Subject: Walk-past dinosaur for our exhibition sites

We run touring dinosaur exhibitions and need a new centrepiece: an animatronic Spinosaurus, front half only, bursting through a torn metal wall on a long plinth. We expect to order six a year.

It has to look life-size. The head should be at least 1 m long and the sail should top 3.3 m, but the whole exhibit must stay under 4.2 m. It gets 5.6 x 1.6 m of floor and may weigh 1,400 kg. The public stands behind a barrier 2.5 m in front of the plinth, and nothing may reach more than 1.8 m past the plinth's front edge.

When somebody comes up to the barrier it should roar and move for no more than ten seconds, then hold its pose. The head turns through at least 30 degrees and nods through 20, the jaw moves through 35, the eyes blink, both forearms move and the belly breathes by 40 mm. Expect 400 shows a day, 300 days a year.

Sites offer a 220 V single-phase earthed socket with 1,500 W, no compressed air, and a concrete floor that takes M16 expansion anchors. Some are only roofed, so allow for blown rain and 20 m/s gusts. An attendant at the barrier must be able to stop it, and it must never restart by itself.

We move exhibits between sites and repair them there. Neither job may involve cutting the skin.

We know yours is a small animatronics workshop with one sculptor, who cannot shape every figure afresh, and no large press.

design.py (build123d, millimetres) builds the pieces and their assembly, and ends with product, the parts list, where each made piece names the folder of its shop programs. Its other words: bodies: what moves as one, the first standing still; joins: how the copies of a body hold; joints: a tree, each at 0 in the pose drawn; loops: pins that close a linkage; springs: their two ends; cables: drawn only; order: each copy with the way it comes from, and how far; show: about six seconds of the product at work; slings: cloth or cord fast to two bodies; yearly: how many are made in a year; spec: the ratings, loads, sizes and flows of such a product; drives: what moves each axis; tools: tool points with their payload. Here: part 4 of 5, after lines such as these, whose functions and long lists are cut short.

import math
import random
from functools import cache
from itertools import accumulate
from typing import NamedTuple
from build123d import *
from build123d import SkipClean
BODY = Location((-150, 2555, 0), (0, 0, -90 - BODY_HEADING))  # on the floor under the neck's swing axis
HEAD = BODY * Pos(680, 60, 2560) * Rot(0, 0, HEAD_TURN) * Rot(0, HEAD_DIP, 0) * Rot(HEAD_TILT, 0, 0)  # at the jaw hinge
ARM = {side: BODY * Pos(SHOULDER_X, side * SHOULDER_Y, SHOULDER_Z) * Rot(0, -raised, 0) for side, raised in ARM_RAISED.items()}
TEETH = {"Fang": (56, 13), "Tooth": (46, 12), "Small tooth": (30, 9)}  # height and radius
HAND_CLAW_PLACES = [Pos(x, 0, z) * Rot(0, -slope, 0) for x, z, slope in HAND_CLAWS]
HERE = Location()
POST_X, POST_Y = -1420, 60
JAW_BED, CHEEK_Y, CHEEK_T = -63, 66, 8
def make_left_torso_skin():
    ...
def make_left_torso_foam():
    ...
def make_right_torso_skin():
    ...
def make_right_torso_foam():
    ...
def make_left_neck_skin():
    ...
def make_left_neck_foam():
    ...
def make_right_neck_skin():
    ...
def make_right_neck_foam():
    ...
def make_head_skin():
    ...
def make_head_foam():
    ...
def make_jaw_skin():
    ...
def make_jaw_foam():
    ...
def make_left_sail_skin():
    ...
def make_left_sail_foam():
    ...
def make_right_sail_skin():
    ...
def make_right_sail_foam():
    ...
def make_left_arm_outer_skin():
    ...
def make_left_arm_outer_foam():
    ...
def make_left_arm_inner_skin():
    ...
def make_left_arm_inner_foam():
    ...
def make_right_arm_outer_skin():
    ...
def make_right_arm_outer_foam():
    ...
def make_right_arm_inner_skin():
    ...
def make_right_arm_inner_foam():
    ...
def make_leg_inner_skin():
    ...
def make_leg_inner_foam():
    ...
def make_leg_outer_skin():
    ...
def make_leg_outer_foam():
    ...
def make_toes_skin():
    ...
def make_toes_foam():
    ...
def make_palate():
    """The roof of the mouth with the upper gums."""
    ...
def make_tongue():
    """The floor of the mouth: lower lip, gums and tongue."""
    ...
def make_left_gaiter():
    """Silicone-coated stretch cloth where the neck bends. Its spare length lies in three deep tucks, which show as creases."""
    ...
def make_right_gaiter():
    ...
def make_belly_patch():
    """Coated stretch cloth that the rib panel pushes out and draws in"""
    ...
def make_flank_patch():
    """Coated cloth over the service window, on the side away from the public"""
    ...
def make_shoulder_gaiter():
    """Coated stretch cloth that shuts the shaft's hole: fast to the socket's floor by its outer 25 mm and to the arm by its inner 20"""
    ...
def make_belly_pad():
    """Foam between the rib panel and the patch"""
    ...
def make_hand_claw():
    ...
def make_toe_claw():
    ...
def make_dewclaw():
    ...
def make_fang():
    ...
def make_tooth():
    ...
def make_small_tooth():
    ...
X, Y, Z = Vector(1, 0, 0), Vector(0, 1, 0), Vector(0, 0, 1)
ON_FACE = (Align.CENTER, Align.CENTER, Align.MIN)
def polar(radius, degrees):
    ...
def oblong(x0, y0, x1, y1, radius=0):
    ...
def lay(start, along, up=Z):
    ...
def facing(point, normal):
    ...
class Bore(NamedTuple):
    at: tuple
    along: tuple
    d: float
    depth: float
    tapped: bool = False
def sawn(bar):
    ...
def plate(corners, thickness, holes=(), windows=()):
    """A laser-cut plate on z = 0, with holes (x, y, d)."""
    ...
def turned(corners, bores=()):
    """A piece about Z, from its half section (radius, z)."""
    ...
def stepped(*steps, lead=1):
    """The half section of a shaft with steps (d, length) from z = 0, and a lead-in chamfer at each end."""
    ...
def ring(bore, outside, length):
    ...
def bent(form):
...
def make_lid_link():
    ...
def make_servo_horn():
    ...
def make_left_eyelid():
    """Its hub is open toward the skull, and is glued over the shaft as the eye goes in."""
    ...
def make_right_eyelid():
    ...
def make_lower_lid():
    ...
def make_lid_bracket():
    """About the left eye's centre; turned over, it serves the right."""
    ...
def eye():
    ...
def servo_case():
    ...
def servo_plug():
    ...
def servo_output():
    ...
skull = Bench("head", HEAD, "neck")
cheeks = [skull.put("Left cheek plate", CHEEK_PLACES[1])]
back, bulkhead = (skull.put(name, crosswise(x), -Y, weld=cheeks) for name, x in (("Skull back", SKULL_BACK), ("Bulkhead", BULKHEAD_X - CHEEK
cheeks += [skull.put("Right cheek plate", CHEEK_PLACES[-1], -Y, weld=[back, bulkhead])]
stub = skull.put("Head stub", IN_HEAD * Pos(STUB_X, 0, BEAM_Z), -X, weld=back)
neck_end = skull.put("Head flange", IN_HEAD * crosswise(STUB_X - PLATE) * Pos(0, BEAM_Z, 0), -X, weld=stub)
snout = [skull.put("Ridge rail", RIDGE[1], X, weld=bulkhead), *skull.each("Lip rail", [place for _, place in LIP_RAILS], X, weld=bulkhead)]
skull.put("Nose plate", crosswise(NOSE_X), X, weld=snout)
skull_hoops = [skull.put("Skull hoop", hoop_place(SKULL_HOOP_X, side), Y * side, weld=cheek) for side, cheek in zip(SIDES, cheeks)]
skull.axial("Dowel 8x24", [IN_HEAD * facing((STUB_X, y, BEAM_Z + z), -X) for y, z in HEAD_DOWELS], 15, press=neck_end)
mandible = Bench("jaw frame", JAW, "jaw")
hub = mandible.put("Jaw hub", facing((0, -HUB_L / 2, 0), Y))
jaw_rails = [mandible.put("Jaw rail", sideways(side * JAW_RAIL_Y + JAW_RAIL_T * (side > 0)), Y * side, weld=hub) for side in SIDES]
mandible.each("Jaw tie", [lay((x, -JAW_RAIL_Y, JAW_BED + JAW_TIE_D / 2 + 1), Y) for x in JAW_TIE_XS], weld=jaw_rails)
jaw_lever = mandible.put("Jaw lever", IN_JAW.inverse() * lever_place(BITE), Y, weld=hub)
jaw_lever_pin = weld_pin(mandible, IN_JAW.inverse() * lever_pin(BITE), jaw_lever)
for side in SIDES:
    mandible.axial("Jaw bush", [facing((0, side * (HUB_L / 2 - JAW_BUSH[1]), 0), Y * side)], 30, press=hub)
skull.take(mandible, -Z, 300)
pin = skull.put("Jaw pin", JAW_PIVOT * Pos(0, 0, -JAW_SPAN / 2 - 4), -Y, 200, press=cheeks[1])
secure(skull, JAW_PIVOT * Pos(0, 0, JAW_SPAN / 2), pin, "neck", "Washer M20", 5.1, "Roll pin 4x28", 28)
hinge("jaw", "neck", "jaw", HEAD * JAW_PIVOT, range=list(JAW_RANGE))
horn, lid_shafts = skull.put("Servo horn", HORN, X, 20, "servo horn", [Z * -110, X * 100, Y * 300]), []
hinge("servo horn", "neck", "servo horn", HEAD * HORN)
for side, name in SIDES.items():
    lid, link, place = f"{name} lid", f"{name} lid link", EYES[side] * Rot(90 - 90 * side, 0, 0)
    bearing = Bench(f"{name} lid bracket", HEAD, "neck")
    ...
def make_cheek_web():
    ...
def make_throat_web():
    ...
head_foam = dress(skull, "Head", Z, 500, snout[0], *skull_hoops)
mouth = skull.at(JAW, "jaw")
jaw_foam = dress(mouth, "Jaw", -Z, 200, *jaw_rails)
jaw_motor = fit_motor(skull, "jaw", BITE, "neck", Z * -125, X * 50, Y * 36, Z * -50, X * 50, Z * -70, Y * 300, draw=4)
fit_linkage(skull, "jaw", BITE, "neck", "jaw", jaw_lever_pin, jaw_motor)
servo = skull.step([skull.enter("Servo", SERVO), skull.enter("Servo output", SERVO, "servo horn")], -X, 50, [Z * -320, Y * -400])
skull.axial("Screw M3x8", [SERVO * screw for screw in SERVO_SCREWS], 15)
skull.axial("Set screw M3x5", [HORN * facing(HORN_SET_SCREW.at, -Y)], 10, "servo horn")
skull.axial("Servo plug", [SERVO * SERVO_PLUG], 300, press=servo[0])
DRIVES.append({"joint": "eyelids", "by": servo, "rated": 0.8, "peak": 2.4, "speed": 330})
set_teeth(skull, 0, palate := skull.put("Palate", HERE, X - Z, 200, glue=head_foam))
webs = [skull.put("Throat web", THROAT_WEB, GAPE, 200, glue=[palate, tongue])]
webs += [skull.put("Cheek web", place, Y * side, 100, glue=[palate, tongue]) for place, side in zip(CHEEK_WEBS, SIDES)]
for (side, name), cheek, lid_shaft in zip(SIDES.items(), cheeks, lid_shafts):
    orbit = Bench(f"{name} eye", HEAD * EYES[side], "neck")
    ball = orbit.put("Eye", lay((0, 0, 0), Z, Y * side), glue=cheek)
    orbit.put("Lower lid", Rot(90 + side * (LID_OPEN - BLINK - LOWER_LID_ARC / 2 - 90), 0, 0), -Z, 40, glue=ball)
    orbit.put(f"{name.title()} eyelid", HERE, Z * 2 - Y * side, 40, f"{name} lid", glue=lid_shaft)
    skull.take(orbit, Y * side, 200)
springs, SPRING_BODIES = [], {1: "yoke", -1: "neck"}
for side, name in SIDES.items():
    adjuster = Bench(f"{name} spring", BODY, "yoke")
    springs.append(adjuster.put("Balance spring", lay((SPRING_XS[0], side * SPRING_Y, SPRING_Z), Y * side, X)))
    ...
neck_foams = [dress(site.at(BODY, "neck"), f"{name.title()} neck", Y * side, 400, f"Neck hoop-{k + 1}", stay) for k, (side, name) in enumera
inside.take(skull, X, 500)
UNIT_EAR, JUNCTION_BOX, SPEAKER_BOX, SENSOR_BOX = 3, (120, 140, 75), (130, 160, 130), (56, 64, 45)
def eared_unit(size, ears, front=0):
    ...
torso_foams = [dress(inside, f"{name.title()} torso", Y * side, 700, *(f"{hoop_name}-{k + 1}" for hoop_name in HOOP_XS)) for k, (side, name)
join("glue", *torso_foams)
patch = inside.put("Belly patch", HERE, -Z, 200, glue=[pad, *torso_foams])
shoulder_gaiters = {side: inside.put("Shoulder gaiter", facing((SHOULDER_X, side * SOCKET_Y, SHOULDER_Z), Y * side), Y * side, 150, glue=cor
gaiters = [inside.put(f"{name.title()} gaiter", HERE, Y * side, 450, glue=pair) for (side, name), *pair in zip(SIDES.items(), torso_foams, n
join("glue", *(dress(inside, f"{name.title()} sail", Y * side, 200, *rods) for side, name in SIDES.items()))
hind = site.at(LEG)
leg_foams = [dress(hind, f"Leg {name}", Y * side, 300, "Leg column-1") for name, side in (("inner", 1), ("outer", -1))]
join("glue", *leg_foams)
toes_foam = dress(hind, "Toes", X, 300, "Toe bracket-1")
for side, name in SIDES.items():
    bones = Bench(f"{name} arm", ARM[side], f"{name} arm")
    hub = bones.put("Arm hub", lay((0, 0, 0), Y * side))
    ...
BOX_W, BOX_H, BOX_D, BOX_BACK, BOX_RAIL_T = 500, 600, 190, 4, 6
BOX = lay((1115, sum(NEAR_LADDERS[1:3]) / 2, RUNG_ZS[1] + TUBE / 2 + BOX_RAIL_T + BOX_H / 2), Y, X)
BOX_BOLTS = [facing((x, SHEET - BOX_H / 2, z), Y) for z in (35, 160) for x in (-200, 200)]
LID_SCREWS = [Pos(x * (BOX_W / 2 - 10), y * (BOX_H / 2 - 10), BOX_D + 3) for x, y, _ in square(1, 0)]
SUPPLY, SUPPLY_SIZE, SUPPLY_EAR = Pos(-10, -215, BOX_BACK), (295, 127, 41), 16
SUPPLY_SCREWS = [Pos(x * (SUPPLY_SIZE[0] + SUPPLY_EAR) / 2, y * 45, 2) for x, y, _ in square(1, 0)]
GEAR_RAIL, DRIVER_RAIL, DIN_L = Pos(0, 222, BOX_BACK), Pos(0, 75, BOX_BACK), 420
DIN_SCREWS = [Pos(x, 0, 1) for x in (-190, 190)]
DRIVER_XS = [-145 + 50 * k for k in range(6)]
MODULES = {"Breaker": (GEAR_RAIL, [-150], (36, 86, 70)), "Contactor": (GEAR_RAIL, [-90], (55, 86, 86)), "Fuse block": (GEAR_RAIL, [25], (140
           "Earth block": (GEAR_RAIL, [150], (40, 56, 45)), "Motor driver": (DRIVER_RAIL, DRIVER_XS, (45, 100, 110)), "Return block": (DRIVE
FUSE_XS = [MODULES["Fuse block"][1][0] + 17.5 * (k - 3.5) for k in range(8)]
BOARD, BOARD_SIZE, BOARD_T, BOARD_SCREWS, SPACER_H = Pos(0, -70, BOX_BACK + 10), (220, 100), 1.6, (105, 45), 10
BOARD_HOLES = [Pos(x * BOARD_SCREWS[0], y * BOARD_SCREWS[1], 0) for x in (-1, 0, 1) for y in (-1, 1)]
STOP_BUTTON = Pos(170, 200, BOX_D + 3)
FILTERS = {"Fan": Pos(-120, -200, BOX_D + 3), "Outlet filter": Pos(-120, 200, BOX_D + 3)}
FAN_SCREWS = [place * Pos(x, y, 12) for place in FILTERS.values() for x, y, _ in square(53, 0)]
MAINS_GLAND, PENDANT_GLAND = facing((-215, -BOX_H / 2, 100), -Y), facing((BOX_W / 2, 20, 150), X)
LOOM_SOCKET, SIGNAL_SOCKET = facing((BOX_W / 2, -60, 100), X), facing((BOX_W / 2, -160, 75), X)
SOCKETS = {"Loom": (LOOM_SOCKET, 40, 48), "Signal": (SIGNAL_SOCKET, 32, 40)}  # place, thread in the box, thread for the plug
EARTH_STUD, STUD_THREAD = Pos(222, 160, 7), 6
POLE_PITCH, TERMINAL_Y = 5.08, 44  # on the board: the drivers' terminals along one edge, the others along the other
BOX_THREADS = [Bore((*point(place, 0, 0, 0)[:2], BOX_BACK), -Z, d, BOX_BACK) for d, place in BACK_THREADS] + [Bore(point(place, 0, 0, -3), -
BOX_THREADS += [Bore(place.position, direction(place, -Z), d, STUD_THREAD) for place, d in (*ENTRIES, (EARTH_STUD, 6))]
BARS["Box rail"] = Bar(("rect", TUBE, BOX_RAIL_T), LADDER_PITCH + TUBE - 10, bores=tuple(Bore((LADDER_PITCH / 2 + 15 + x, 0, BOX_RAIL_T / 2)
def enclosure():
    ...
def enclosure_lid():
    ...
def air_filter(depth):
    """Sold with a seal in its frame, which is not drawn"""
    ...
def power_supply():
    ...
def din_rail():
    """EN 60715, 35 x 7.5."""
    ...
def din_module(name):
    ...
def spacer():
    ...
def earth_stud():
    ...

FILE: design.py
def stop_button():
    return turned(((0, -55), (11, -55), (11, 0), (15, 0), (15, 8), (11, 8), (11, 18), (20, 18), (20, 25), (13, 31), (0, 32)))


PENDANT_BOX, PENDANT_PITCH = (170, 72, 64), 50


def pendant():
    """Stop, key reset and start."""
    with BuildPart() as part:
        with BuildSketch():
            RectangleRounded(*PENDANT_BOX[:2], 8)
        extrude(amount=PENDANT_BOX[2])
        with BuildSketch(Plane.XY.offset(PENDANT_BOX[2])), GridLocations(PENDANT_PITCH, 1, 3, 1):
            Circle(14)
        extrude(amount=14)
        with Locations((-PENDANT_PITCH, 0, PENDANT_BOX[2] + 14)):
            Cylinder(20, 14, align=ON_FACE)
    return part.part


def gland():
    return turned(((5.5, -9), (10, -9), (10, 0), (13.5, 0), (13.5, 22), (10, 28), (5.5, 28)))


def loom_socket(name):
    inner, outer = (d / 2 for d in SOCKETS[name][1:])
    return turned(((0, -14), (inner, -14), (inner, 0), (outer + 6, 0), (outer + 6, 4), (outer, 4), (outer, 18), (0, 18)))


def loom_plug(name):
    r = SOCKETS[name][2] / 2
    return turned(((r, 0), (r + 5, 0), (r + 5, 24), (r + 1, 24), (r + 1, 70), (r - 6, 90), (0, 90), (0, 13), (r, 13)))


def mains_plug():
    return turned(((0, 0), (22, 0), (22, 45), (26, 45), (26, 60), (20, 60), (20, 105), (9, 125), (0, 125)))


def make_show_board():
    return plate(oblong(-BOARD_SIZE[0] / 2, -BOARD_SIZE[1] / 2, BOARD_SIZE[0] / 2, BOARD_SIZE[1] / 2), BOARD_T, holes_at(BOARD_HOLES, 3.2))


near_wall.each("Box rail", [lay((BOX.position.X + z, NEAR_LADDERS[1] - 15, RUNG_ZS[1] + (TUBE + BOX_RAIL_T) / 2), Y) for z in (35, 160)], Z, 100, weld=[near_rungs[1][1], near_rungs[2][1]])
site.take(near_wall, -Y, 2500)
site.take(far_wall, Y, 1700)
for places, below, length in ((RAIL_BOLTS, TUBE, 110), (FOOT_BOLTS, JOIST_TUBE[2], 150)):
    tops, undersides = [place * Pos(0, 0, TUBE) for place in places], [place * lay((0, 0, -DECK_T - below), X, -Z) for place in places]
    site.axial("Wall washer", tops, 20)
    site.axial(f"Bolt M12x{length}", [place * Pos(0, 0, WALL_WASHER[2]) for place in tops], length + 10, then=[Y * -100, X * 600])
    site.axial("Wall washer", undersides, 300, then=[Y * -140, X * 600])
    site.axial("Nut M12", [place * Pos(0, 0, WALL_WASHER[2]) for place in undersides], 300, then=[Y * -140, X * 600])
for start, way in ((0.25, Y), (PLINTH_L - 0.25, -Y)):
    place = lay((PLINTH_W - DECK_T + COVER_T * (start > 1), start, 0), way, way.cross(Z))
    site.put("Rear skirt", place * Pos(-0.25, 0, 0), X)
    site.axial("Sheet screw", [facing((PLINTH_W - DECK_T + COVER_T, start + way.Y * (y - 0.25), z), X) for y in SKIRT_POSTS for z in SKIRT_SCREW_ZS], 20)

panel = Bench("control box", BOX)
panel.put("Enclosure", HERE)
panel.put("Power supply", SUPPLY)
panel.axial("Screw M4x6", [SUPPLY * place for place in SUPPLY_SCREWS], 20)
for label, rail_place in (("switchgear", GEAR_RAIL), ("drivers", DRIVER_RAIL)):
    gear = Bench(label, BOX * rail_place)
    rail = gear.put("DIN rail", HERE)
    for name, (place, xs, _) in MODULES.items():
        if place is rail_place:
            gear.each(name, [Pos(x, 0, 0) for x in xs], X, 450, clamp=rail)
    panel.take(gear, Z, 300)
    panel.axial("Screw M4x5", [rail_place * place for place in DIN_SCREWS], 20)
panel.axial("Spacer", [BOARD * place * Pos(0, 0, -SPACER_H) for place in BOARD_HOLES], 20)
panel.axial("Earth stud", [EARTH_STUD], 20)
panel.put("Show board", BOARD)
panel.axial("Screw M3x8", [BOARD * place * Pos(0, 0, BOARD_T) for place in BOARD_HOLES], 20)
for name, (place, *_) in SOCKETS.items():
    panel.axial(f"{name} socket", [place], 20)
site.take(panel, X, 400)
panel = site.at(BOX)
panel.axial("Bolt M6x8", BOX_BOLTS, 15, then=[Z * 300])
panel.axial("Mains gland", [MAINS_GLAND], 60)
panel.axial("Pendant gland", [PENDANT_GLAND], 80, then=[Z * 400])
for name, (place, *_) in SOCKETS.items():
    panel.axial(f"{name} plug", [place * Pos(0, 0, 5)], 80, then=[Z * 400])
door = Bench("lid", BOX)
door.put("Enclosure lid", Pos(0, 0, BOX_D))
for name, place in {"Stop button": STOP_BUTTON, **FILTERS}.items():
    door.axial(name, [place], 80)
door.axial("Button nut", [STOP_BUTTON * facing((0, 0, -3), -Z)], 80)
door.axial("Screw M3x16", FAN_SCREWS, 20)
panel.take(door, Z, 200)
panel.axial("Screw M5x10", LID_SCREWS, 20)
MAINS_PLUG = facing((PLINTH_W + 90, 2300, 26), Y)
site.put("Mains plug", MAINS_PLUG)
PENDANT = Pos(450, PLINTH_L + 160, 0)  # its lead of 12 m reaches the attendant's place at the barrier, in sight of head and arms
site.put("Pendant", PENDANT)


def cable(d, *stretches, finish="black rubber"):
    """Each stretch is (body, frame, point, point, ...)."""
    way = [(body, Vector(point(frame, *p))) for body, frame, *points in stretches for p in points]
    legs = [(b - a).normalized() for (_, a), (_, b) in zip(way, way[1:])]
    return {"d": d, "finish": finish, "through": [[body, list(p), list((a + b).normalized())] for (body, p), a, b in zip(way, legs[:1] + legs, legs + legs[-1:])]}


def from_junction(y, z, *points):
    x = JUNCTION.position.X + JUNCTION_BOX[0] / 2
    return "frame", BODY, (x, y, UNDERSIDE + z), (x + 50, y, UNDERSIDE + z + 5), *points


def to_motor(body, frame, drive, lead=35):
    return body, frame * box_place(drive) * motor_socket(drive.box), (0, 0, PLUG_L + lead), (0, 0, PLUG_L)


FROM_HEAD_PLUG = "neck", BODY * HEAD_SOCKET * Pos(0, 0, SOCKET_COLLAR), (0, 0, PLUG_L), (0, 0, PLUG_L + 30)


def wire(d, colour, *points):
    return cable(d, ("frame", BOX, *points), finish=f"{colour} plastic")


def terminal(x, side=-1):
    """Into a terminal on the board's upper (1) or lower edge, from above."""
    y = BOARD.position.Y + side * TERMINAL_Y
    return (x, y + side * 24, 52), (x, y + side * 20, 29), (x, y + side * 4, 19)


def to_socket(socket, k, count):
    """From inside the box to one of a ring of poles."""
    (dy, dz), (x, y, z) = polar(11, 360 * k / count), socket.position
    return (x - 50, y + dy, z + dz), (x - 14, y + dy, z + dz)


def up_the_post(d, socket, aside):
    """A loom from its plug, over the deck and up the rear post to the junction box."""
    deck = (1215, 2040, 1450 - 4 * aside), (1220, 2150, 1150), (1230, 2220, 830), (1240, 2400, 722), (1250, 2700, 668), (1295, 3000, 735), (1262, 3165 - aside, 785), (1175, 3170 - aside, 920)
    post = *((POST_X - 15 + aside, 4, z) for z in (1080, 1300, 1650, 1820)), (-1320 + aside, 6, 1950 - aside / 2), (-1250, 25 + aside, 2085), (-1165, 25 + aside, 2122), (-1100, 25 + aside, 2115)
    return cable(d, ("frame", BOX * socket, (0, 0, 95), (0, 0, 160)), ("frame", HERE, *((x - aside, y, z) for x, y, z in deck)), ("frame", BODY, *post))


def down_the_post(y, unit, size, x):
    rear = JUNCTION.position.X - JUNCTION_BOX[0] / 2
    route = (rear, y, 2118), (-1160, y, 2122), (-1250, y, 2060), (-1320, y / 2, 1930), (x, 10, 1800), (x, 10, 1620)
    return cable(5, ("frame", BODY, *route), ("frame", BODY * unit, (-size[0] / 2 - 40, 50, 20), (-size[0] / 2 - 22, 8, 20), (-size[0] / 2, 0, 20)))


# ---------------------------------------------------------------- what is made and what is bought
STEEL, PRIMER, WALL_PAINT, BRIGHT = "mild steel S235", "#3a3d40 paint", "#3d4756 paint", "zinc steel"
HIDE_COLOURS = {"Head": "#6a4534", "Jaw": "#7a5444", "neck": "#616968", "torso": "#5e6564", "sail": "#96523b", "arm": "#595d5a", "Leg": "#484b4e", "Toes": "#4f4d47"}
FINISHES = {
    "#77839a paint": ("Near deck", "Far deck", "Near band", "Far band", "Rear band"),
    "#e0b21c paint": ("Front skirt", "Rear skirt", "Near skirt", "Far skirt"),
    WALL_PAINT: ("Near panel", "Torn panel", "Far panel", "Pillar", "Pillar side", "Great flap"),
    "#5a6675 paint": ("Near wall rail", "Far wall rail", "Near wall post", "Far wall post", "Wall stud", "Wall tie", "Wall brace",
                      "Near flap post", "Far flap post", "Near flap tie", "Far flap tie", *(rung for rung, *_ in LADDERS.values())),
    BRIGHT: ("Rib pin", "Jaw pin", "Lid pin", "Lid shaft", "Lid lever", "Lid link", "Servo horn", "Thrust collar", "Wall washer", *(f"{name} rod" for name in CRANKED))}
OTHER_MATERIALS = {
    ("structural steel S355", PRIMER): ("Crank pin", *FINGER_RODS),
    ("structural steel S355", WALL_PAINT): ("Low flap",),
    ("steel C45", PRIMER): ("Shoulder shaft",),
    ("foam", "#a9524f plastic"): ("Palate", "Tongue"),
    ("foam", "#d9cf9f plastic"): ("Belly pad",),
    ("fabric", HIDE_COLOURS["neck"] + " plastic"): ("Left gaiter", "Right gaiter"),
    ("fabric", HIDE_COLOURS["torso"] + " plastic"): ("Belly patch", "Flank patch", "Shoulder gaiter"),
    ("fabric", "#9a4040 plastic"): ("Cheek web", "Throat web"),
    ("resin", "#e6d49a plastic"): tuple(TEETH),
    ("resin", "#2b2926 plastic"): ("Hand claw", "Toe claw", "Dewclaw"),
    ("resin", "#5d3a2b plastic"): ("Left eyelid", "Right eyelid", "Lower lid"),
    ("PA12", "black plastic"): ("Lid bracket",),
    ("spring steel", "blackened steel"): ("Balance spring",),
    ("FR4", "green plastic"): ("Show board",)}


def made(name):
    """Its folder, material and finish."""
    if name.endswith((" skin", " foam")):
        kind = "silicone" if name.endswith(" skin") else "foam", next(colour for word, colour in HIDE_COLOURS.items() if word in name) + " plastic"
    else:
        kind = next((key for key, names in OTHER_MATERIALS.items() if name in names), (STEEL, next((key for key, names in FINISHES.items() if name in names), PRIMER)))
    return {"folder": name.lower().replace(" ", "_"), "material": kind[0], "finish": kind[1]}


PITCHES = {3: 0.5, 4: 0.7, 5: 0.8, 6: 1, 8: 1.25, 10: 1.5, 12: 1.75, 20: 1.5, 22: 1.5, 32: 1.5, 40: 1.5, 48: 1.5}
STANDARDS = {"Bolt": "ISO4017", "Nut": "ISO4032", "Lock nut": "ISO7040", "Washer": "ISO7089", "Screw": "ISO7045", "Set screw": "ISO4026",
             "Thin nut": "ISO4035", "Stud": "ROD", "Dowel": "ISO2338"}


def thread(male, at, along, d, depth):
    return {"male": male, "d": d, "pitch": PITCHES[d], "from": list(at), "to": list(Vector(at) + Vector(along) * depth)}


def bought(name, grams, finish=BRIGHT, material="steel", male=(), female=()):
    threads = [thread(True, *bore[:4]) for bore in male] + [thread(False, *bore[:4]) for bore in female]
    return {"bought": name, "grams": grams, "finish": finish, "material": material, **({"threads": threads} if threads else {})}


# Bolts are grade 8.8. Every screw in the figure goes in with thread locker, which has no join of its own
BOUGHT = {name: {"bought": f"{STANDARDS[kind]} {size}"} for name in PLACES for kind, _, size in [name.rpartition(" ")] if kind in STANDARDS}
for name, drive in CRANKED.items():
    large, unit = drive.box is LARGE_BOX, f"worm gear motor 24 V {drive.watts} W {drive.ratio}:1 IP54 with home switch, thermal cut-out and socket"
    BOUGHT[f"{name} gear motor"] = bought(unit, 7200 if large else 2700, "#35608f paint", "aluminium", [Bore(motor_socket(drive.box).position, X, PLUG_THREAD, PLUG_GRIP)],
                                          [Bore((x, y, 0), -Z, drive.box.bolt, BOX_THREAD) for x, y in box_bolts(drive.box)])
    BOUGHT[f"{name} motor shaft"] = bought(unit, 280 if large else 90)
for name, bearing, grams in (("UCP205", UCP205, 800), ("UCP207", UCP207, 1600), ("UCF208", UCF208, 1900)):
    unit = f"{'flange' if bearing is UCF208 else 'pillow block'} ball bearing {name}"
    BOUGHT[f"{name} housing"] = bought(unit, round(0.8 * grams), "#2f6b4a paint", "cast iron")
    BOUGHT[f"{name} ring"] = bought(unit, round(0.2 * grams), "steel", female=[collar_screw(bearing)._replace(depth=RING_WALL)])
GREY, BLACK = "light grey plastic", "black plastic"
BOUGHT |= {
    "Rod end": bought("rod end ISO 12240-4 K 12, male M12, PTFE-lined", 85, male=[Bore((ROD_END_REACH, 0, 0), -X, PIN, ROD_END_THREAD)]),
    "Wide washer": bought("thick hardened washer DIN 6340 M16", 64),
    "Motor plug": bought("keyed circular plug 4-pole 25 A IP67, with locking nut", 30, BLACK, "plastic", female=[Bore((0, 0, 0), Z, PLUG_THREAD, PLUG_GRIP + 1)]),
    "Head plug": bought("keyed circular plug 7-pole 15 A IP67, with locking nut", 30, BLACK, "plastic", female=[Bore((0, 0, 0), Z, PLUG_THREAD, PLUG_GRIP + 1)]),
    "Head socket": bought("keyed circular socket 7-pole 15 A IP67", 25, BLACK, "plastic",
                          [Bore((0, 0, 0), -Z, PLUG_THREAD, 16), Bore((0, 0, SOCKET_COLLAR), Z, PLUG_THREAD, PLUG_GRIP)]),
    "Servo plug": bought("keyed servo plug 3-pole 3 A", 1, BLACK, "plastic"),
    "Jaw bush": bought("sintered bronze bush 20 x 24 x 20", 19, "bronze", "bronze"),
    "Lid bush": bought("plain bearing bush 6 x 8 x 8", 0.3, GREY, "acetal"),
    "Roll pin 3x20": bought("slotted spring pin ISO 8752 3 x 20", 0.7),
    "Roll pin 4x28": bought("slotted spring pin ISO 8752 4 x 28", 1.7),
    "Sheet screw": {"bought": "TAPPING 4.8x13"},
    "Earth stud": bought("earth stud M6 with ring lug, lock washer and nut", 14, "brass", "brass", [Bore((0, 0, 0), -Z, 6, STUD_THREAD)]),
    "Buffer": bought("rubber buffer 40 x 30, 75 Shore A, with M8 stud", 70, "black rubber", "rubber", male=[Bore((0, 0, 0), -Z, 8, BUFFER_STUD)]),
    "Eye bolt": bought("eye bolt DIN 444 LB M10 x 70", 60, male=[Bore((0, 0, EYE_SHANK), -Z, 10, EYE_SHANK)]),
    "Servo": bought("hobby servo 5 V 25 kg cm", 58, BLACK, "plastic"),
    "Servo output": bought("hobby servo 5 V 25 kg cm", 4, "brass", "brass"),
    "Eye": bought("acrylic animal eye 46 mm on a stalk", 62, "#17130f plastic", "acrylic"),
    "Junction box": bought("junction box IP66 with terminals and glands", 600, GREY, "plastic"),
    "Speaker": bought("active outdoor speaker 24 V 20 W IP65", 1800, BLACK, "plastic"),
    "Sensor": bought("passive infrared sensor 5 V, 1 to 5 m, IP65", 110, BLACK, "plastic"),
    "Enclosure": bought("steel enclosure 500 x 600 x 200 IP54", 14000, "light grey paint", female=BOX_THREADS),
    "Enclosure lid": bought("lid for a steel enclosure 500 x 600, with gasket and earth tag", 4300, "light grey paint",
                            female=[Bore((*point(place, 0, 0, 0)[:2], 3), -Z, 3, 3) for place in FAN_SCREWS]),
    "Power supply": bought("switching power supply 220 V to 24 V 80 A 1920 W", 1950, "aluminium", "aluminium"),
    "DIN rail": bought("top-hat rail EN 60715 35 x 7.5", 140),

    "Breaker": bought("residual-current circuit breaker and mains switch 2-pole 16 A 30 mA, with rail clip", 220, GREY, "plastic"),
    "Contactor": bought("contactor 80 A, 24 V DC coil with suppressor, holding contact and rail clip", 650, GREY, "plastic"),
    "Fuse block": bought("fuse holder 8-way with fuses 20, 20, 10, 6, 6, 6, 3 and 1 A, with rail clip", 500, GREY, "plastic"),
    "Motor driver": bought("DC motor driver 24 V 25 A with soft start, brake, adjustable current limit, overload trip, fault output, plug-in terminals and rail clip", 260, GREY, "plastic"),
    "Return block": bought("distribution terminal block 125 A, 1 x 35 and 8 x 6 mm2, with rail clip", 160, "blue plastic", "plastic"),
    "Earth block": bought("earth terminal block with rail clip", 110, "green plastic", "plastic"),
    "Spacer": bought("spacer M3 x 10, male and female", 2, "brass", "brass", [Bore((0, 0, 0), -Z, 3, BOX_BACK)], [Bore((0, 0, SPACER_H), -Z, 3, 8)]),
    "Stop button": bought("emergency stop switch 22 mm, latching, normally closed, 24 V 3 A", 80, "red plastic", "plastic", [Bore((0, 0, 0), -Z, 22, 55)]),
    "Pendant": bought("pendant switch IP65 24 V 3 A: latching emergency stop, key reset and start button", 450, "yellow plastic", "plastic"),
    "Button nut": bought("ring nut M22 x 1.5 of a panel switch", 4, BLACK, "plastic", female=[Bore((0, 0, 0), Z, 22, 6)]),
    "Fan": bought("filter fan 24 V 3 W IP54, 92 mm cut-out", 300, GREY, "plastic"),
    "Outlet filter": bought("outlet filter IP54, 92 mm cut-out", 80, GREY, "plastic"),
    **{name: bought("cable gland M20 with strain relief", 12, GREY, "plastic", [Bore((0, 0, 0), -Z, 20, 9)]) for name in ("Mains gland", "Pendant gland")},
    "Mains plug": bought("mains plug IEC 60309 220 V 16 A with earth", 130, "blue plastic", "plastic")}
for (name, (_, inner, outer)), poles in zip(SOCKETS.items(), ("12-pole and earth, 25 A for 4 mm2,", "18-pole 5 A")):
    BOUGHT[f"{name} socket"] = bought(f"keyed circular socket {poles} IP67", 120, BLACK, "plastic", [Bore((0, 0, 0), -Z, inner, 14), Bore((0, 0, 4), Z, outer, 14)])
    BOUGHT[f"{name} plug"] = bought(f"keyed circular plug {poles} IP67, with locking nut and cable clamp", 220, BLACK, "plastic", female=[Bore((0, 0, 0), Z, outer, 13)])

RUNS = {"neck lift": (0, 1), "neck swing": (1, 1), "jaw": (1, 3), "left arm": (0.5, 2), "right arm": (2, 2), "breathing": (0, 2)}  # when each driver starts, and the crank's turns
SHOW_SECONDS, SHOW_STEP, BLINKS = 8, 0.25, (0.5, 7.5)


def posed(seconds):
    """Where each joint stands so long into the show. A crank runs at one speed, and is stopped at its home switch."""
    pose, axes = {"eyelids": BLINK * (seconds in BLINKS)}, {joint["name"]: Vector(joint["axis"]) for joint in JOINTS}
    for label, (start, turns) in RUNS.items():
        drive, out = LINKAGES[label]
        angle = rocked(drive, min(max(seconds - start, 0) * crank_speed(drive), 360 * turns)) * axes[label].dot(out)
        pose[label] = math.trunc(10 * angle) / 10
    return pose


def make_sill():
    return sawn(BARS["Sill"])


def make_sill_tie():
    return sawn(BARS["Sill tie"])


def make_plinth_post():
    return sawn(BARS["Plinth post"])


def make_top_rail():
    return sawn(BARS["Top rail"])


def make_joist():
    return sawn(BARS["Joist"])


def make_beam():
    return sawn(BARS["Beam"])


def make_near_deck():
    return folded(TRAYS["Near deck"])


def make_far_deck():
    return folded(TRAYS["Far deck"])


def make_near_band():
    return folded(TRAYS["Near band"])


def make_near_skirt():
    return folded(TRAYS["Near skirt"])


def make_near_wall_rail():
    return sawn(BARS["Near wall rail"])


def make_near_wall_post():
    return sawn(BARS["Near wall post"])


def make_wall_tie():
    return sawn(BARS["Wall tie"])


def make_wall_brace():
    return sawn(BARS["Wall brace"])


def make_edge_rung():
    return sawn(BARS["Edge rung"])


def make_short_rung():
    return sawn(BARS["Short rung"])


def make_middle_rung():
    return sawn(BARS["Middle rung"])


def make_long_rung():
    return sawn(BARS["Long rung"])


def make_near_flap_tie():
    return sawn(BARS["Near flap tie"])


def make_near_flap_post():
    return sawn(BARS["Near flap post"])


def make_wall_stud():
    return sawn(BARS["Wall stud"])


def make_great_flap():
    return rolled(FLAPS["Great flap"])


def make_low_flap():
    return rolled(FLAPS["Low flap"])


def make_far_wall_rail():
    return sawn(BARS["Far wall rail"])


def make_far_wall_post():
    return sawn(BARS["Far wall post"])


def make_far_rung():
    return sawn(BARS["Far rung"])


def make_pillar_rung():
    return sawn(BARS["Pillar rung"])


def make_far_flap_tie():
    return sawn(BARS["Far flap tie"])


def make_far_flap_post():
    return sawn(BARS["Far flap post"])


def make_pillar():
    return folded(TRAYS["Pillar"])


def make_foot_column():
    return sawn(BARS["Foot column"])


def make_leg_column():
    return sawn(BARS["Leg column"])


def make_rear_post():
    return sawn(BARS["Rear post"])


def make_chord():
    return sawn(BARS["Chord"])


def make_cross_tube():
    return sawn(BARS["Cross tube"])


def make_upright():
    return sawn(BARS["Upright"])


def make_rear_upright():
    return sawn(BARS["Rear upright"])


def make_diagonal():
    return sawn(BARS["Diagonal"])


def make_shoulder_hoop():
    return bent(WIRES["Shoulder hoop"])


def make_chest_hoop():
    return bent(WIRES["Chest hoop"])


def make_belly_hoop():
    return bent(WIRES["Belly hoop"])


def make_hip_hoop():
    return bent(WIRES["Hip hoop"])


def make_rear_hoop():
    return bent(WIRES["Rear hoop"])


def make_sail_rail():
    return sawn(BARS["Sail rail"])


def make_short_sail_rod():
    return sawn(BARS["Short sail rod"])


def make_sail_rod():
    return sawn(BARS["Sail rod"])


def make_long_sail_rod():
    return sawn(BARS["Long sail rod"])


def make_swing_shaft():
    return turned(*TURNED["Swing shaft"])


def make_crank_pin():
    return turned(*TURNED["Crank pin"])


def make_lift_shaft():
    return turned(*TURNED["Lift shaft"])


def make_neck_beam():
    return sawn(BARS["Neck beam"])


def make_throat_stay():
    return sawn(BARS["Throat stay"])


def make_neck_hoop():
    return bent(WIRES["Neck hoop"])


def make_lift_crank():
    return crank("Lift")


def make_lift_rod():
    return rod("Lift")


def make_swing_crank():
    return crank("Swing")


def make_swing_rod():
    return rod("Swing")


def make_shoulder_shaft():
    return turned(*TURNED["Shoulder shaft"])


def make_arm_crank():
    return crank("Arm")


def make_arm_rod():
    return rod("Arm")


def make_rib_bar():
    return sawn(BARS["Rib bar"])


def make_rib_pin():
    return turned(*TURNED["Rib pin"])


def make_rib_crank():
    return crank("Rib")


def make_rib_rod():
    return rod("Rib")


def make_head_stub():
    return sawn(BARS["Head stub"])


def make_ridge_rail():
    return sawn(BARS["Ridge rail"])


def make_lip_rail():
    return sawn(BARS["Lip rail"])


def make_skull_hoop():
    return bent(WIRES["Skull hoop"])


def make_jaw_hub():
    return turned(*TURNED["Jaw hub"])


def make_jaw_tie():
    return sawn(BARS["Jaw tie"])


def make_jaw_pin():
    return turned(*TURNED["Jaw pin"])


def make_jaw_crank():
    return crank("Jaw")


def make_jaw_rod():
    return rod("Jaw")


def make_lid_shaft():
    return turned(*TURNED["Lid shaft"])


def make_lid_pin():
    return turned(*TURNED["Lid pin"])


def make_arm_hub():
    return sawn(BARS["Arm hub"])


def make_upper_arm():
    return sawn(BARS["Upper arm"])


def make_forearm():
    return sawn(BARS["Forearm"])


def make_thumb_rod():
    return bent(WIRES["Thumb rod"])


def make_middle_finger_rod():
    return bent(WIRES["Middle finger rod"])


def make_outer_finger_rod():
    return bent(WIRES["Outer finger rod"])


def make_box_rail():
    return sawn(BARS["Box rail"])


if __name__ == "__main__":
    assembly = Compound(children=[
        *[at * make_throat_web() for at in PLACES["Throat web"]],  # Throat web
        *[at * make_cheek_web() for at in PLACES["Cheek web"]],  # Cheek web
        *[at * make_belly_patch() for at in PLACES["Belly patch"]],  # Belly patch
        *[at * make_left_gaiter() for at in PLACES["Left gaiter"]],  # Left gaiter
        *[at * make_right_gaiter() for at in PLACES["Right gaiter"]],  # Right gaiter
        *[at * make_flank_patch() for at in PLACES["Flank patch"]],  # Flank patch
        *[at * make_shoulder_gaiter() for at in PLACES["Shoulder gaiter"]],  # Shoulder gaiter
        *[at * make_sill() for at in PLACES["Sill"]],  # Sill
        *[at * make_sill_tie() for at in PLACES["Sill tie"]],  # Sill tie
        *[at * make_anchor_lug() for at in PLACES["Anchor lug"]],  # Anchor lug
        *[at * make_plinth_post() for at in PLACES["Plinth post"]],  # Plinth post
        *[at * make_top_rail() for at in PLACES["Top rail"]],  # Top rail
        *[at * make_joist() for at in PLACES["Joist"]],  # Joist
        *[at * make_beam() for at in PLACES["Beam"]],  # Beam
        *[at * make_leg_seat() for at in PLACES["Leg seat"]],  # Leg seat
        *[at * make_post_seat() for at in PLACES["Post seat"]],  # Post seat
        *[at * make_near_deck() for at in PLACES["Near deck"]],  # Near deck
        *[at * make_far_deck() for at in PLACES["Far deck"]],  # Far deck
        *[at * make_front_skirt() for at in PLACES["Front skirt"]],  # Front skirt
        *[at * make_rear_band() for at in PLACES["Rear band"]],  # Rear band
        *[at * make_near_band() for at in PLACES["Near band"]],  # Near band
        *[at * make_near_skirt() for at in PLACES["Near skirt"]],  # Near skirt
        *[at * make_far_band() for at in PLACES["Far band"]],  # Far band
        *[at * make_far_skirt() for at in PLACES["Far skirt"]],  # Far skirt
        *[at * make_near_wall_rail() for at in PLACES["Near wall rail"]],  # Near wall rail
        *[at * make_near_wall_post() for at in PLACES["Near wall post"]],  # Near wall post
        *[at * make_wall_tie() for at in PLACES["Wall tie"]],  # Wall tie
        *[at * make_wall_brace() for at in PLACES["Wall brace"]],  # Wall brace
        *[at * make_edge_rung() for at in PLACES["Edge rung"]],  # Edge rung
        *[at * make_short_rung() for at in PLACES["Short rung"]],  # Short rung
        *[at * make_middle_rung() for at in PLACES["Middle rung"]],  # Middle rung
        *[at * make_long_rung() for at in PLACES["Long rung"]],  # Long rung
        *[at * make_near_flap_tie() for at in PLACES["Near flap tie"]],  # Near flap tie
        *[at * make_near_flap_post() for at in PLACES["Near flap post"]],  # Near flap post
        *[at * make_wall_stud() for at in PLACES["Wall stud"]],  # Wall stud
        *[at * make_near_panel() for at in PLACES["Near panel"]],  # Near panel
        *[at * make_torn_panel() for at in PLACES["Torn panel"]],  # Torn panel
        *[at * make_great_flap() for at in PLACES["Great flap"]],  # Great flap
        *[at * make_low_flap() for at in PLACES["Low flap"]],  # Low flap
        *[at * make_far_wall_rail() for at in PLACES["Far wall rail"]],  # Far wall rail
        *[at * make_far_wall_post() for at in PLACES["Far wall post"]],  # Far wall post
        *[at * make_far_rung() for at in PLACES["Far rung"]],  # Far rung
        *[at * make_pillar_rung() for at in PLACES["Pillar rung"]],  # Pillar rung
        *[at * make_far_flap_tie() for at in PLACES["Far flap tie"]],  # Far flap tie
        *[at * make_far_flap_post() for at in PLACES["Far flap post"]],  # Far flap post
        *[at * make_far_panel() for at in PLACES["Far panel"]],  # Far panel
        *[at * make_pillar() for at in PLACES["Pillar"]],  # Pillar
        *[at * make_pillar_side() for at in PLACES["Pillar side"]],  # Pillar side
        *[at * make_flange() for at in PLACES["Flange"]],  # Flange
        *[at * make_foot_column() for at in PLACES["Foot column"]],  # Foot column
        *[at * make_leg_column() for at in PLACES["Leg column"]],  # Leg column
        *[at * make_rear_post() for at in PLACES["Rear post"]],  # Rear post
        *[at * hex_bolt(16, 30) for at in PLACES["Bolt M16x30"]],  # Bolt M16x30
        *[at * make_foot_plate() for at in PLACES["Foot plate"]],  # Foot plate
        *[at * make_toe_bracket() for at in PLACES["Toe bracket"]],  # Toe bracket
        *[at * make_levelling_flange() for at in PLACES["Levelling flange"]],  # Levelling flange
        *[at * hex_bolt(16, 40) for at in PLACES["Bolt M16x40"]],  # Bolt M16x40
        *[at * threaded_rod(16, POST_STUD) for at in PLACES["Stud M16x90"]],  # Stud M16x90
        *[at * hex_nut(16) for at in PLACES["Nut M16"]],  # Nut M16
        *[at * ring(*WIDE_WASHER) for at in PLACES["Wide washer"]],  # Wide washer
        *[at * make_lifting_lug() for at in PLACES["Lifting lug"]],  # Lifting lug
        *[at * make_chord() for at in PLACES["Chord"]],  # Chord
        *[at * make_cross_tube() for at in PLACES["Cross tube"]],  # Cross tube
        *[at * make_upright() for at in PLACES["Upright"]],  # Upright
        *[at * make_rear_upright() for at in PLACES["Rear upright"]],  # Rear upright
        *[at * make_swing_motor_plate() for at in PLACES["Swing motor plate"]],  # Swing motor plate
        *[at * make_diagonal() for at in PLACES["Diagonal"]],  # Diagonal
        *[at * make_hip_plate() for at in PLACES["Hip plate"]],  # Hip plate
        *[at * make_post_plate() for at in PLACES["Post plate"]],  # Post plate
        *[at * make_bearing_plate() for at in PLACES["Bearing plate"]],  # Bearing plate
        *[at * make_stop_lug() for at in PLACES["Stop lug"]],  # Stop lug
        *[at * make_rib_motor_plate() for at in PLACES["Rib motor plate"]],  # Rib motor plate
        *[at * make_rib_lug() for at in PLACES["Rib lug"]],  # Rib lug
        *[at * make_shoulder_plate() for at in PLACES["Shoulder plate"]],  # Shoulder plate
        *[at * make_shoulder_shelf() for at in PLACES["Shoulder shelf"]],  # Shoulder shelf
        *[at * make_shelf_gusset() for at in PLACES["Shelf gusset"]],  # Shelf gusset
        *[at * make_shoulder_hoop() for at in PLACES["Shoulder hoop"]],  # Shoulder hoop
        *[at * make_chest_hoop() for at in PLACES["Chest hoop"]],  # Chest hoop
        *[at * make_belly_hoop() for at in PLACES["Belly hoop"]],  # Belly hoop
        *[at * make_hip_hoop() for at in PLACES["Hip hoop"]],  # Hip hoop
        *[at * make_rear_hoop() for at in PLACES["Rear hoop"]],  # Rear hoop
        *[at * make_sail_rail() for at in PLACES["Sail rail"]],  # Sail rail
        *[at * make_short_sail_rod() for at in PLACES["Short sail rod"]],  # Short sail rod
        *[at * make_sail_rod() for at in PLACES["Sail rod"]],  # Sail rod
        *[at * make_long_sail_rod() for at in PLACES["Long sail rod"]],  # Long sail rod
        *[at * make_swing_shaft() for at in PLACES["Swing shaft"]],  # Swing shaft
        *[at * make_stop_tail() for at in PLACES["Stop tail"]],  # Stop tail
        *[at * make_yoke_table() for at in PLACES["Yoke table"]],  # Yoke table
        *[at * make_lift_motor_plate() for at in PLACES["Lift motor plate"]],  # Lift motor plate

        *[at * make_stop_shelf() for at in PLACES["Stop shelf"]],  # Stop shelf
        *[at * make_spring_anchor() for at in PLACES["Spring anchor"]],  # Spring anchor
        *[at * make_swing_lever() for at in PLACES["Swing lever"]],  # Swing lever
        *[at * make_crank_pin() for at in PLACES["Crank pin"]],  # Crank pin
        *[at * make_thrust_collar() for at in PLACES["Thrust collar"]],  # Thrust collar
        *[at * rubber_buffer() for at in PLACES["Buffer"]],  # Buffer
        *[at * gear_motor(LARGE_BOX) for at in PLACES["Lift gear motor"]],  # Lift gear motor
        *[at * output_shaft(LARGE_BOX) for at in PLACES["Lift motor shaft"]],  # Lift motor shaft
        *[at * hex_bolt(8, 20) for at in PLACES["Bolt M8x20"]],  # Bolt M8x20
        *[at * make_lift_shaft() for at in PLACES["Lift shaft"]],  # Lift shaft
        *[at * make_left_neck_plate() for at in PLACES["Left neck plate"]],  # Left neck plate
        *[at * make_right_neck_plate() for at in PLACES["Right neck plate"]],  # Right neck plate
        *[at * make_stop_pad() for at in PLACES["Stop pad"]],  # Stop pad
        *[at * make_neck_beam() for at in PLACES["Neck beam"]],  # Neck beam
        *[at * make_neck_flange() for at in PLACES["Neck flange"]],  # Neck flange
        *[at * make_neck_hoop() for at in PLACES["Neck hoop"]],  # Neck hoop
        *[at * make_throat_stay() for at in PLACES["Throat stay"]],  # Throat stay
        *[at * make_socket_bracket() for at in PLACES["Socket bracket"]],  # Socket bracket
        *[at * head_socket() for at in PLACES["Head socket"]],  # Head socket
        *[at * round_plug() for at in PLACES["Head plug"]],  # Head plug
        *[at * round_plug() for at in PLACES["Motor plug"]],  # Motor plug
        *[at * make_spring_fork() for at in PLACES["Spring fork"]],  # Spring fork
        *[at * housing(UCP207) for at in PLACES["UCP207 housing"]],  # UCP207 housing
        *[at * inner_ring(UCP207) for at in PLACES["UCP207 ring"]],  # UCP207 ring
        *[at * set_screw(6, 6) for at in PLACES["Set screw M6x6"]],  # Set screw M6x6
        *[at * washer(12) for at in PLACES["Washer M12"]],  # Washer M12
        *[at * hex_bolt(12, 35) for at in PLACES["Bolt M12x35"]],  # Bolt M12x35
        *[at * make_lift_crank() for at in PLACES["Lift crank"]],  # Lift crank
        *[at * set_screw(6, 10) for at in PLACES["Set screw M6x10"]],  # Set screw M6x10
        *[at * make_lift_rod() for at in PLACES["Lift rod"]],  # Lift rod
        *[at * rod_end() for at in PLACES["Rod end"]],  # Rod end
        *[at * hex_nut(12, True) for at in PLACES["Thin nut M12"]],  # Thin nut M12
        *[at * roll_pin(COTTER, 20) for at in PLACES["Roll pin 3x20"]],  # Roll pin 3x20
        *[at * gear_motor(LARGE_BOX) for at in PLACES["Swing gear motor"]],  # Swing gear motor
        *[at * output_shaft(LARGE_BOX) for at in PLACES["Swing motor shaft"]],  # Swing motor shaft
        *[at * housing(UCF208) for at in PLACES["UCF208 housing"]],  # UCF208 housing
        *[at * inner_ring(UCF208) for at in PLACES["UCF208 ring"]],  # UCF208 ring
        *[at * hex_bolt(12, 30) for at in PLACES["Bolt M12x30"]],  # Bolt M12x30
        *[at * make_swing_crank() for at in PLACES["Swing crank"]],  # Swing crank
        *[at * make_swing_rod() for at in PLACES["Swing rod"]],  # Swing rod
        *[at * gear_motor(SMALL_BOX) for at in PLACES["Arm gear motor"]],  # Arm gear motor
        *[at * output_shaft(SMALL_BOX) for at in PLACES["Arm motor shaft"]],  # Arm motor shaft
        *[at * hex_bolt(6, 20) for at in PLACES["Bolt M6x20"]],  # Bolt M6x20
        *[at * make_shoulder_shaft() for at in PLACES["Shoulder shaft"]],  # Shoulder shaft
        *[at * make_arm_lever() for at in PLACES["Arm lever"]],  # Arm lever
        *[at * housing(UCP205) for at in PLACES["UCP205 housing"]],  # UCP205 housing
        *[at * inner_ring(UCP205) for at in PLACES["UCP205 ring"]],  # UCP205 ring
        *[at * washer(10) for at in PLACES["Washer M10"]],  # Washer M10
        *[at * hex_bolt(10, 30) for at in PLACES["Bolt M10x30"]],  # Bolt M10x30
        *[at * make_arm_crank() for at in PLACES["Arm crank"]],  # Arm crank
        *[at * make_arm_rod() for at in PLACES["Arm rod"]],  # Arm rod
        *[at * gear_motor(SMALL_BOX) for at in PLACES["Rib gear motor"]],  # Rib gear motor
        *[at * output_shaft(SMALL_BOX) for at in PLACES["Rib motor shaft"]],  # Rib motor shaft
        *[at * make_rib_arm() for at in PLACES["Rib arm"]],  # Rib arm
        *[at * make_rib_bar() for at in PLACES["Rib bar"]],  # Rib bar
        *[at * make_rib_pin() for at in PLACES["Rib pin"]],  # Rib pin
        *[at * make_rib_crank() for at in PLACES["Rib crank"]],  # Rib crank
        *[at * make_rib_rod() for at in PLACES["Rib rod"]],  # Rib rod
        *[at * make_left_cheek_plate() for at in PLACES["Left cheek plate"]],  # Left cheek plate
        *[at * make_skull_back() for at in PLACES["Skull back"]],  # Skull back
        *[at * make_bulkhead() for at in PLACES["Bulkhead"]],  # Bulkhead
        *[at * make_right_cheek_plate() for at in PLACES["Right cheek plate"]],  # Right cheek plate
        *[at * make_head_stub() for at in PLACES["Head stub"]],  # Head stub
        *[at * make_head_flange() for at in PLACES["Head flange"]],  # Head flange
        *[at * turned(stepped(DOWEL, lead=0.8)) for at in PLACES["Dowel 8x24"]],  # Dowel 8x24
        *[at * make_ridge_rail() for at in PLACES["Ridge rail"]],  # Ridge rail
        *[at * make_lip_rail() for at in PLACES["Lip rail"]],  # Lip rail
        *[at * make_nose_plate() for at in PLACES["Nose plate"]],  # Nose plate
        *[at * make_skull_hoop() for at in PLACES["Skull hoop"]],  # Skull hoop
        *[at * gear_motor(SMALL_BOX) for at in PLACES["Jaw gear motor"]],  # Jaw gear motor
        *[at * output_shaft(SMALL_BOX) for at in PLACES["Jaw motor shaft"]],  # Jaw motor shaft
        *[at * make_jaw_hub() for at in PLACES["Jaw hub"]],  # Jaw hub
        *[at * make_jaw_rail() for at in PLACES["Jaw rail"]],  # Jaw rail
        *[at * make_jaw_tie() for at in PLACES["Jaw tie"]],  # Jaw tie
        *[at * make_jaw_lever() for at in PLACES["Jaw lever"]],  # Jaw lever
        *[at * ring(JAW_PIN, *JAW_BUSH) for at in PLACES["Jaw bush"]],  # Jaw bush
        *[at * make_jaw_pin() for at in PLACES["Jaw pin"]],  # Jaw pin
        *[at * washer(20) for at in PLACES["Washer M20"]],  # Washer M20
        *[at * roll_pin(4, 28) for at in PLACES["Roll pin 4x28"]],  # Roll pin 4x28
        *[at * make_jaw_crank() for at in PLACES["Jaw crank"]],  # Jaw crank
        *[at * make_jaw_rod() for at in PLACES["Jaw rod"]],  # Jaw rod
        *[at * ring(LID_SHAFT + 0.06, LID_BUSH, CHEEK_T) for at in PLACES["Lid bush"]],  # Lid bush
        *[at * servo_case() for at in PLACES["Servo"]],  # Servo
        *[at * servo_output() for at in PLACES["Servo output"]],  # Servo output
        *[at * servo_plug() for at in PLACES["Servo plug"]],  # Servo plug
        *[at * make_servo_horn() for at in PLACES["Servo horn"]],  # Servo horn
        *[at * make_lid_bracket() for at in PLACES["Lid bracket"]],  # Lid bracket
        *[at * pan_screw(4, 12) for at in PLACES["Screw M4x12"]],  # Screw M4x12
        *[at * pan_screw(3, 8) for at in PLACES["Screw M3x8"]],  # Screw M3x8
        *[at * make_lid_lever() for at in PLACES["Lid lever"]],  # Lid lever
        *[at * make_lid_shaft() for at in PLACES["Lid shaft"]],  # Lid shaft
        *[at * make_lid_link() for at in PLACES["Lid link"]],  # Lid link
        *[at * set_screw(3, 5) for at in PLACES["Set screw M3x5"]],  # Set screw M3x5
        *[at * make_lid_pin() for at in PLACES["Lid pin"]],  # Lid pin
        *[at * make_head_foam() for at in PLACES["Head foam"]],  # Head foam
        *[at * make_head_skin() for at in PLACES["Head skin"]],  # Head skin
        *[at * make_palate() for at in PLACES["Palate"]],  # Palate
        *[at * make_fang() for at in PLACES["Fang"]],  # Fang
        *[at * make_tooth() for at in PLACES["Tooth"]],  # Tooth
        *[at * make_small_tooth() for at in PLACES["Small tooth"]],  # Small tooth
        *[at * make_jaw_foam() for at in PLACES["Jaw foam"]],  # Jaw foam
        *[at * make_jaw_skin() for at in PLACES["Jaw skin"]],  # Jaw skin
        *[at * make_tongue() for at in PLACES["Tongue"]],  # Tongue
        *[at * make_left_eyelid() for at in PLACES["Left eyelid"]],  # Left eyelid
        *[at * make_right_eyelid() for at in PLACES["Right eyelid"]],  # Right eyelid
        *[at * make_lower_lid() for at in PLACES["Lower lid"]],  # Lower lid
        *[at * eye() for at in PLACES["Eye"]],  # Eye
        *[at * make_balance_spring() for at in PLACES["Balance spring"]],  # Balance spring
        *[at * eye_bolt() for at in PLACES["Eye bolt"]],  # Eye bolt
        *[at * hex_nut(10) for at in PLACES["Nut M10"]],  # Nut M10
        *[at * make_left_neck_foam() for at in PLACES["Left neck foam"]],  # Left neck foam
        *[at * make_left_neck_skin() for at in PLACES["Left neck skin"]],  # Left neck skin
        *[at * make_right_neck_foam() for at in PLACES["Right neck foam"]],  # Right neck foam
        *[at * make_right_neck_skin() for at in PLACES["Right neck skin"]],  # Right neck skin
        *[at * hex_bolt(10, 20) for at in PLACES["Bolt M10x20"]],  # Bolt M10x20
        *[at * eared_unit(JUNCTION_BOX, JUNCTION_EARS) for at in PLACES["Junction box"]],  # Junction box
        *[at * pan_screw(4, 8) for at in PLACES["Screw M4x8"]],  # Screw M4x8
        *[at * eared_unit(SPEAKER_BOX, SPEAKER_EARS, 110) for at in PLACES["Speaker"]],  # Speaker
        *[at * eared_unit(SENSOR_BOX, SENSOR_EARS, 30) for at in PLACES["Sensor"]],  # Sensor
        *[at * earth_stud() for at in PLACES["Earth stud"]],  # Earth stud
        *[at * make_belly_pad() for at in PLACES["Belly pad"]],  # Belly pad
        *[at * make_left_torso_foam() for at in PLACES["Left torso foam"]],  # Left torso foam
        *[at * make_left_torso_skin() for at in PLACES["Left torso skin"]],  # Left torso skin
        *[at * make_right_torso_foam() for at in PLACES["Right torso foam"]],  # Right torso foam
        *[at * make_right_torso_skin() for at in PLACES["Right torso skin"]],  # Right torso skin
        *[at * make_left_sail_foam() for at in PLACES["Left sail foam"]],  # Left sail foam
        *[at * make_left_sail_skin() for at in PLACES["Left sail skin"]],  # Left sail skin
        *[at * make_right_sail_foam() for at in PLACES["Right sail foam"]],  # Right sail foam
        *[at * make_right_sail_skin() for at in PLACES["Right sail skin"]],  # Right sail skin
        *[at * make_leg_inner_foam() for at in PLACES["Leg inner foam"]],  # Leg inner foam
        *[at * make_leg_inner_skin() for at in PLACES["Leg inner skin"]],  # Leg inner skin
        *[at * make_leg_outer_foam() for at in PLACES["Leg outer foam"]],  # Leg outer foam
        *[at * make_leg_outer_skin() for at in PLACES["Leg outer skin"]],  # Leg outer skin
        *[at * make_toes_foam() for at in PLACES["Toes foam"]],  # Toes foam
        *[at * make_toes_skin() for at in PLACES["Toes skin"]],  # Toes skin
        *[at * make_toe_claw() for at in PLACES["Toe claw"]],  # Toe claw
        *[at * make_dewclaw() for at in PLACES["Dewclaw"]],  # Dewclaw
        *[at * make_arm_hub() for at in PLACES["Arm hub"]],  # Arm hub
        *[at * make_upper_arm() for at in PLACES["Upper arm"]],  # Upper arm
        *[at * make_forearm() for at in PLACES["Forearm"]],  # Forearm
        *[at * make_thumb_rod() for at in PLACES["Thumb rod"]],  # Thumb rod
        *[at * make_middle_finger_rod() for at in PLACES["Middle finger rod"]],  # Middle finger rod
        *[at * make_outer_finger_rod() for at in PLACES["Outer finger rod"]],  # Outer finger rod
        *[at * make_left_arm_inner_foam() for at in PLACES["Left arm inner foam"]],  # Left arm inner foam
        *[at * make_left_arm_inner_skin() for at in PLACES["Left arm inner skin"]],  # Left arm inner skin
        *[at * hex_bolt(10, 80) for at in PLACES["Bolt M10x80"]],  # Bolt M10x80
        *[at * lock_nut(10) for at in PLACES["Lock nut M10"]],  # Lock nut M10
        *[at * make_left_arm_outer_foam() for at in PLACES["Left arm outer foam"]],  # Left arm outer foam
        *[at * make_left_arm_outer_skin() for at in PLACES["Left arm outer skin"]],  # Left arm outer skin
        *[at * make_hand_claw() for at in PLACES["Hand claw"]],  # Hand claw
        *[at * make_right_arm_inner_foam() for at in PLACES["Right arm inner foam"]],  # Right arm inner foam
        *[at * make_right_arm_inner_skin() for at in PLACES["Right arm inner skin"]],  # Right arm inner skin
        *[at * make_right_arm_outer_foam() for at in PLACES["Right arm outer foam"]],  # Right arm outer foam
        *[at * make_right_arm_outer_skin() for at in PLACES["Right arm outer skin"]],  # Right arm outer skin
        *[at * make_rear_cover() for at in PLACES["Rear cover"]],  # Rear cover
        *[at * pan_screw(4.8, 13) for at in PLACES["Sheet screw"]],  # Sheet screw
        *[at * make_box_rail() for at in PLACES["Box rail"]],  # Box rail
        *[at * make_wall_washer() for at in PLACES["Wall washer"]],  # Wall washer
        *[at * hex_bolt(12, 110) for at in PLACES["Bolt M12x110"]],  # Bolt M12x110
        *[at * hex_bolt(12, 150) for at in PLACES["Bolt M12x150"]],  # Bolt M12x150
        *[at * hex_nut(12) for at in PLACES["Nut M12"]],  # Nut M12
        *[at * make_rear_skirt() for at in PLACES["Rear skirt"]],  # Rear skirt
        *[at * enclosure() for at in PLACES["Enclosure"]],  # Enclosure
        *[at * power_supply() for at in PLACES["Power supply"]],  # Power supply
        *[at * pan_screw(4, 6) for at in PLACES["Screw M4x6"]],  # Screw M4x6
        *[at * din_rail() for at in PLACES["DIN rail"]],  # DIN rail
        *[at * din_module("Breaker") for at in PLACES["Breaker"]],  # Breaker
        *[at * din_module("Contactor") for at in PLACES["Contactor"]],  # Contactor
        *[at * din_module("Fuse block") for at in PLACES["Fuse block"]],  # Fuse block
        *[at * din_module("Earth block") for at in PLACES["Earth block"]],  # Earth block
        *[at * din_module("Motor driver") for at in PLACES["Motor driver"]],  # Motor driver
        *[at * din_module("Return block") for at in PLACES["Return block"]],  # Return block
        *[at * pan_screw(4, 5) for at in PLACES["Screw M4x5"]],  # Screw M4x5
        *[at * spacer() for at in PLACES["Spacer"]],  # Spacer
        *[at * make_show_board() for at in PLACES["Show board"]],  # Show board
        *[at * loom_socket("Loom") for at in PLACES["Loom socket"]],  # Loom socket
        *[at * loom_socket("Signal") for at in PLACES["Signal socket"]],  # Signal socket
        *[at * hex_bolt(6, 8) for at in PLACES["Bolt M6x8"]],  # Bolt M6x8
        *[at * gland() for at in PLACES["Mains gland"]],  # Mains gland
        *[at * gland() for at in PLACES["Pendant gland"]],  # Pendant gland
        *[at * loom_plug("Loom") for at in PLACES["Loom plug"]],  # Loom plug
        *[at * loom_plug("Signal") for at in PLACES["Signal plug"]],  # Signal plug
        *[at * enclosure_lid() for at in PLACES["Enclosure lid"]],  # Enclosure lid
        *[at * stop_button() for at in PLACES["Stop button"]],  # Stop button
        *[at * air_filter(45) for at in PLACES["Fan"]],  # Fan
        *[at * air_filter(10) for at in PLACES["Outlet filter"]],  # Outlet filter
        *[at * ring(22, 29, 6) for at in PLACES["Button nut"]],  # Button nut
        *[at * pan_screw(3, 16) for at in PLACES["Screw M3x16"]],  # Screw M3x16
        *[at * pan_screw(5, 10) for at in PLACES["Screw M5x10"]],  # Screw M5x10
        *[at * mains_plug() for at in PLACES["Mains plug"]],  # Mains plug
        *[at * pendant() for at in PLACES["Pendant"]],  # Pendant
    ])

product = {
    "name": "Wall-breaking animatronic Spinosaurus",
    "yearly": 6,
    "pieces": {name: BOUGHT.get(name) or made(name) for name in PLACES},
    "bodies": BODIES,
    "joins": JOINS,
    "joints": JOINTS,
    "loops": LOOPS,
    "drives": DRIVES,
    "tools": [{"on": "Nose plate-1", "at": point(HEAD, 990, 0, -60), "payload_kg": 0},  # it carries nothing but its own foam and skin
              *({"on": f"Middle finger rod-{k}", "at": point(ARM[side] * HAND_CLAW_PLACES[1], 168, 0, -64), "payload_kg": 0} for k, side in enumerate(SIDES, 1))],
    "springs": [{"copy": copy, "from": ["yoke", point(BODY, SPRING_XS[0], side * SPRING_Y, SPRING_Z)], "to": ["neck", point(BODY, SPRING_XS[1], side * SPRING_Y, SPRING_Z)]}
                for copy, side in zip(springs, SIDES)],

    "slings": [*([copy, "frame", "neck"] for copy in gaiters), *([copy, "neck", "jaw"] for copy in webs), [patch, "frame", "ribs"],
               *([shoulder_gaiters[side], "frame", f"{name} arm"] for side, name in SIDES.items())],
    # Rails
    #   220 V 16 A: mains plug, gland, breaker, power supply. Earth: from the earth block to box, lid, supply and wall frame, and through the loom to the truss.
    #     The plinth and the far wall are earthed through their bolts, whose seats are left bare
    #   24 V 80 A: power supply, contactor, fuses 1 to 7; back through the return block, both in 16 mm2. The six motors take 39 A at full load, and 46.8 A at their limits.
    #   24 V 1 A, fuse 8, ahead of the contactor: the fan, and the contactor's coil through the lid's stop button, the pendant's, the board's trip relay
    #     and the pendant's key reset, which the holding contact bridges. Either stop button so cuts the drivers, the board and the servo.
    #     Reset gives the power back and moves nothing: every run input is pulled low until the pendant's start button is pressed.
    #   24 V 3 A, fuse 7: show board and speaker. 5 V 2 A from the board's converter: controller, sound module, sensor and servo.
    # Motors: each has its own fuse, driver and pair of cores in the loom (13 x 4 mm2, 25 A poles), and a lead from the junction box to its plug.
    #   A driver ramps up in 0.3 s, so no start draws more than its limit. Rated current, limit, fuse and lead:
    #   1 neck swing 10.4, 10.4, 20 A, 2.5 mm2; 2 neck lift 13, 13, 20 A, 2.5 mm2; 3 jaw 6.3, 9.5, 10 A, 1.5 mm2; 4 to 6 arms and breathing 3.1, 4.7, 6 A, 0.75 mm2.
    #   A driver that stands at its limit for 0.5 s shuts off and reports it. On that, or on a crank that is 1 s late at home, the trip relay drops the contactor.
    # Signals, in the signal loom (18 x 0.75 mm2): the six home switches and the infrared sensor are inputs of the controller, and switch no load.
    #   Eyelid servo 1.5 A: pulse from the controller, with the jaw's cores through the head plug. Speaker 1 A: line output of the sound module.
    # Cable ties hold the cables to the frame between the joints, and are not drawn
    "cables": [
        cable(10, ("frame", MAINS_PLUG, (0, 0, 125), (0, 0, 200)), ("frame", HERE, (1500, 2620, 6), (1600, 2400, 6), (1520, 1500, 6), (1450, 1320, 300), (1400, 1290, 750), (1250, 1285, 950)),
              ("frame", BOX * MAINS_GLAND, (0, 0, 110), (0, 0, 0), (0, 0, -30)), ("frame", BOX, (-215, -60, 100), (-205, 95, 70), (-160, 179, 50))),
        wire(6, "brown", (-150, 265, 50), (-170, 280, 54), (-205, 272, 60), (-226, 225, 65), (-228, -120, 65), (-205, -185, 40), (-157.5, -200, 25)),
        wire(3, "green", (-164, 179, 30), (-150, 160, 22), (-100, 155, 14), (100, 160, 14), (130, 174, 22), (136, 194, 35)),
        wire(3, "green", (164, 194, 35), (175, 172, 25), (198, 162, 14), (216, 160, 12)),
        wire(3, "green", (157, 194, 35), (170, 155, 35), (195, 110, 35), (200, -270, 35), (200, SHEET - BOX_H / 2 + HEXAGONS[6][1], 35)),
        wire(3, "green", (150, 194, 25), (163, 152, 22), (187, 110, 20), (185, -130, 20), (165, -165, 20), (137.5, -170, 20)),
        wire(3, "green", (150, 250, 35), (165, 272, 60), (205, 255, 120), (215, 160, 160), (215, 120, BOX_D)),
        wire(3, "green", (143, 194, 42), (160, 150, 70), (185, 60, 100), (185, -20, 102), *to_socket(LOOM_SOCKET, 0, 7)),
        cable(3, ("frame", BODY * JUNCTION, (-JUNCTION_BOX[0] / 2, -55, 25), (-78, -58, 24)), ("frame", BODY * TRUSS_EARTH, (-2, 16, 12), (0, 5, 6)), finish="green plastic"),
        wire(8, "red", (-120, -165, 45), (-132, -146, 76), (-175, -90, 105), (-188, 60, 115), (-170, 140, 112), (-120, 155, 85), (-100, 179, 60)),
        wire(8, "red", (-90, 265, 60), (-62, 287, 66), (-15, 286, 62), (10, 262, 50)),
        wire(8, "black", (120, -165, 45), (128, -138, 62), (145, -90, 56), (155, -20, 42), (155, 35, 40)),
        *(wire(4, "red", (fuse, 182, 52), ((fuse + x) / 2, 152, 60 + 5 * k), (x - 8, 125, 85)) for k, (fuse, x) in enumerate(zip(FUSE_XS, DRIVER_XS))),
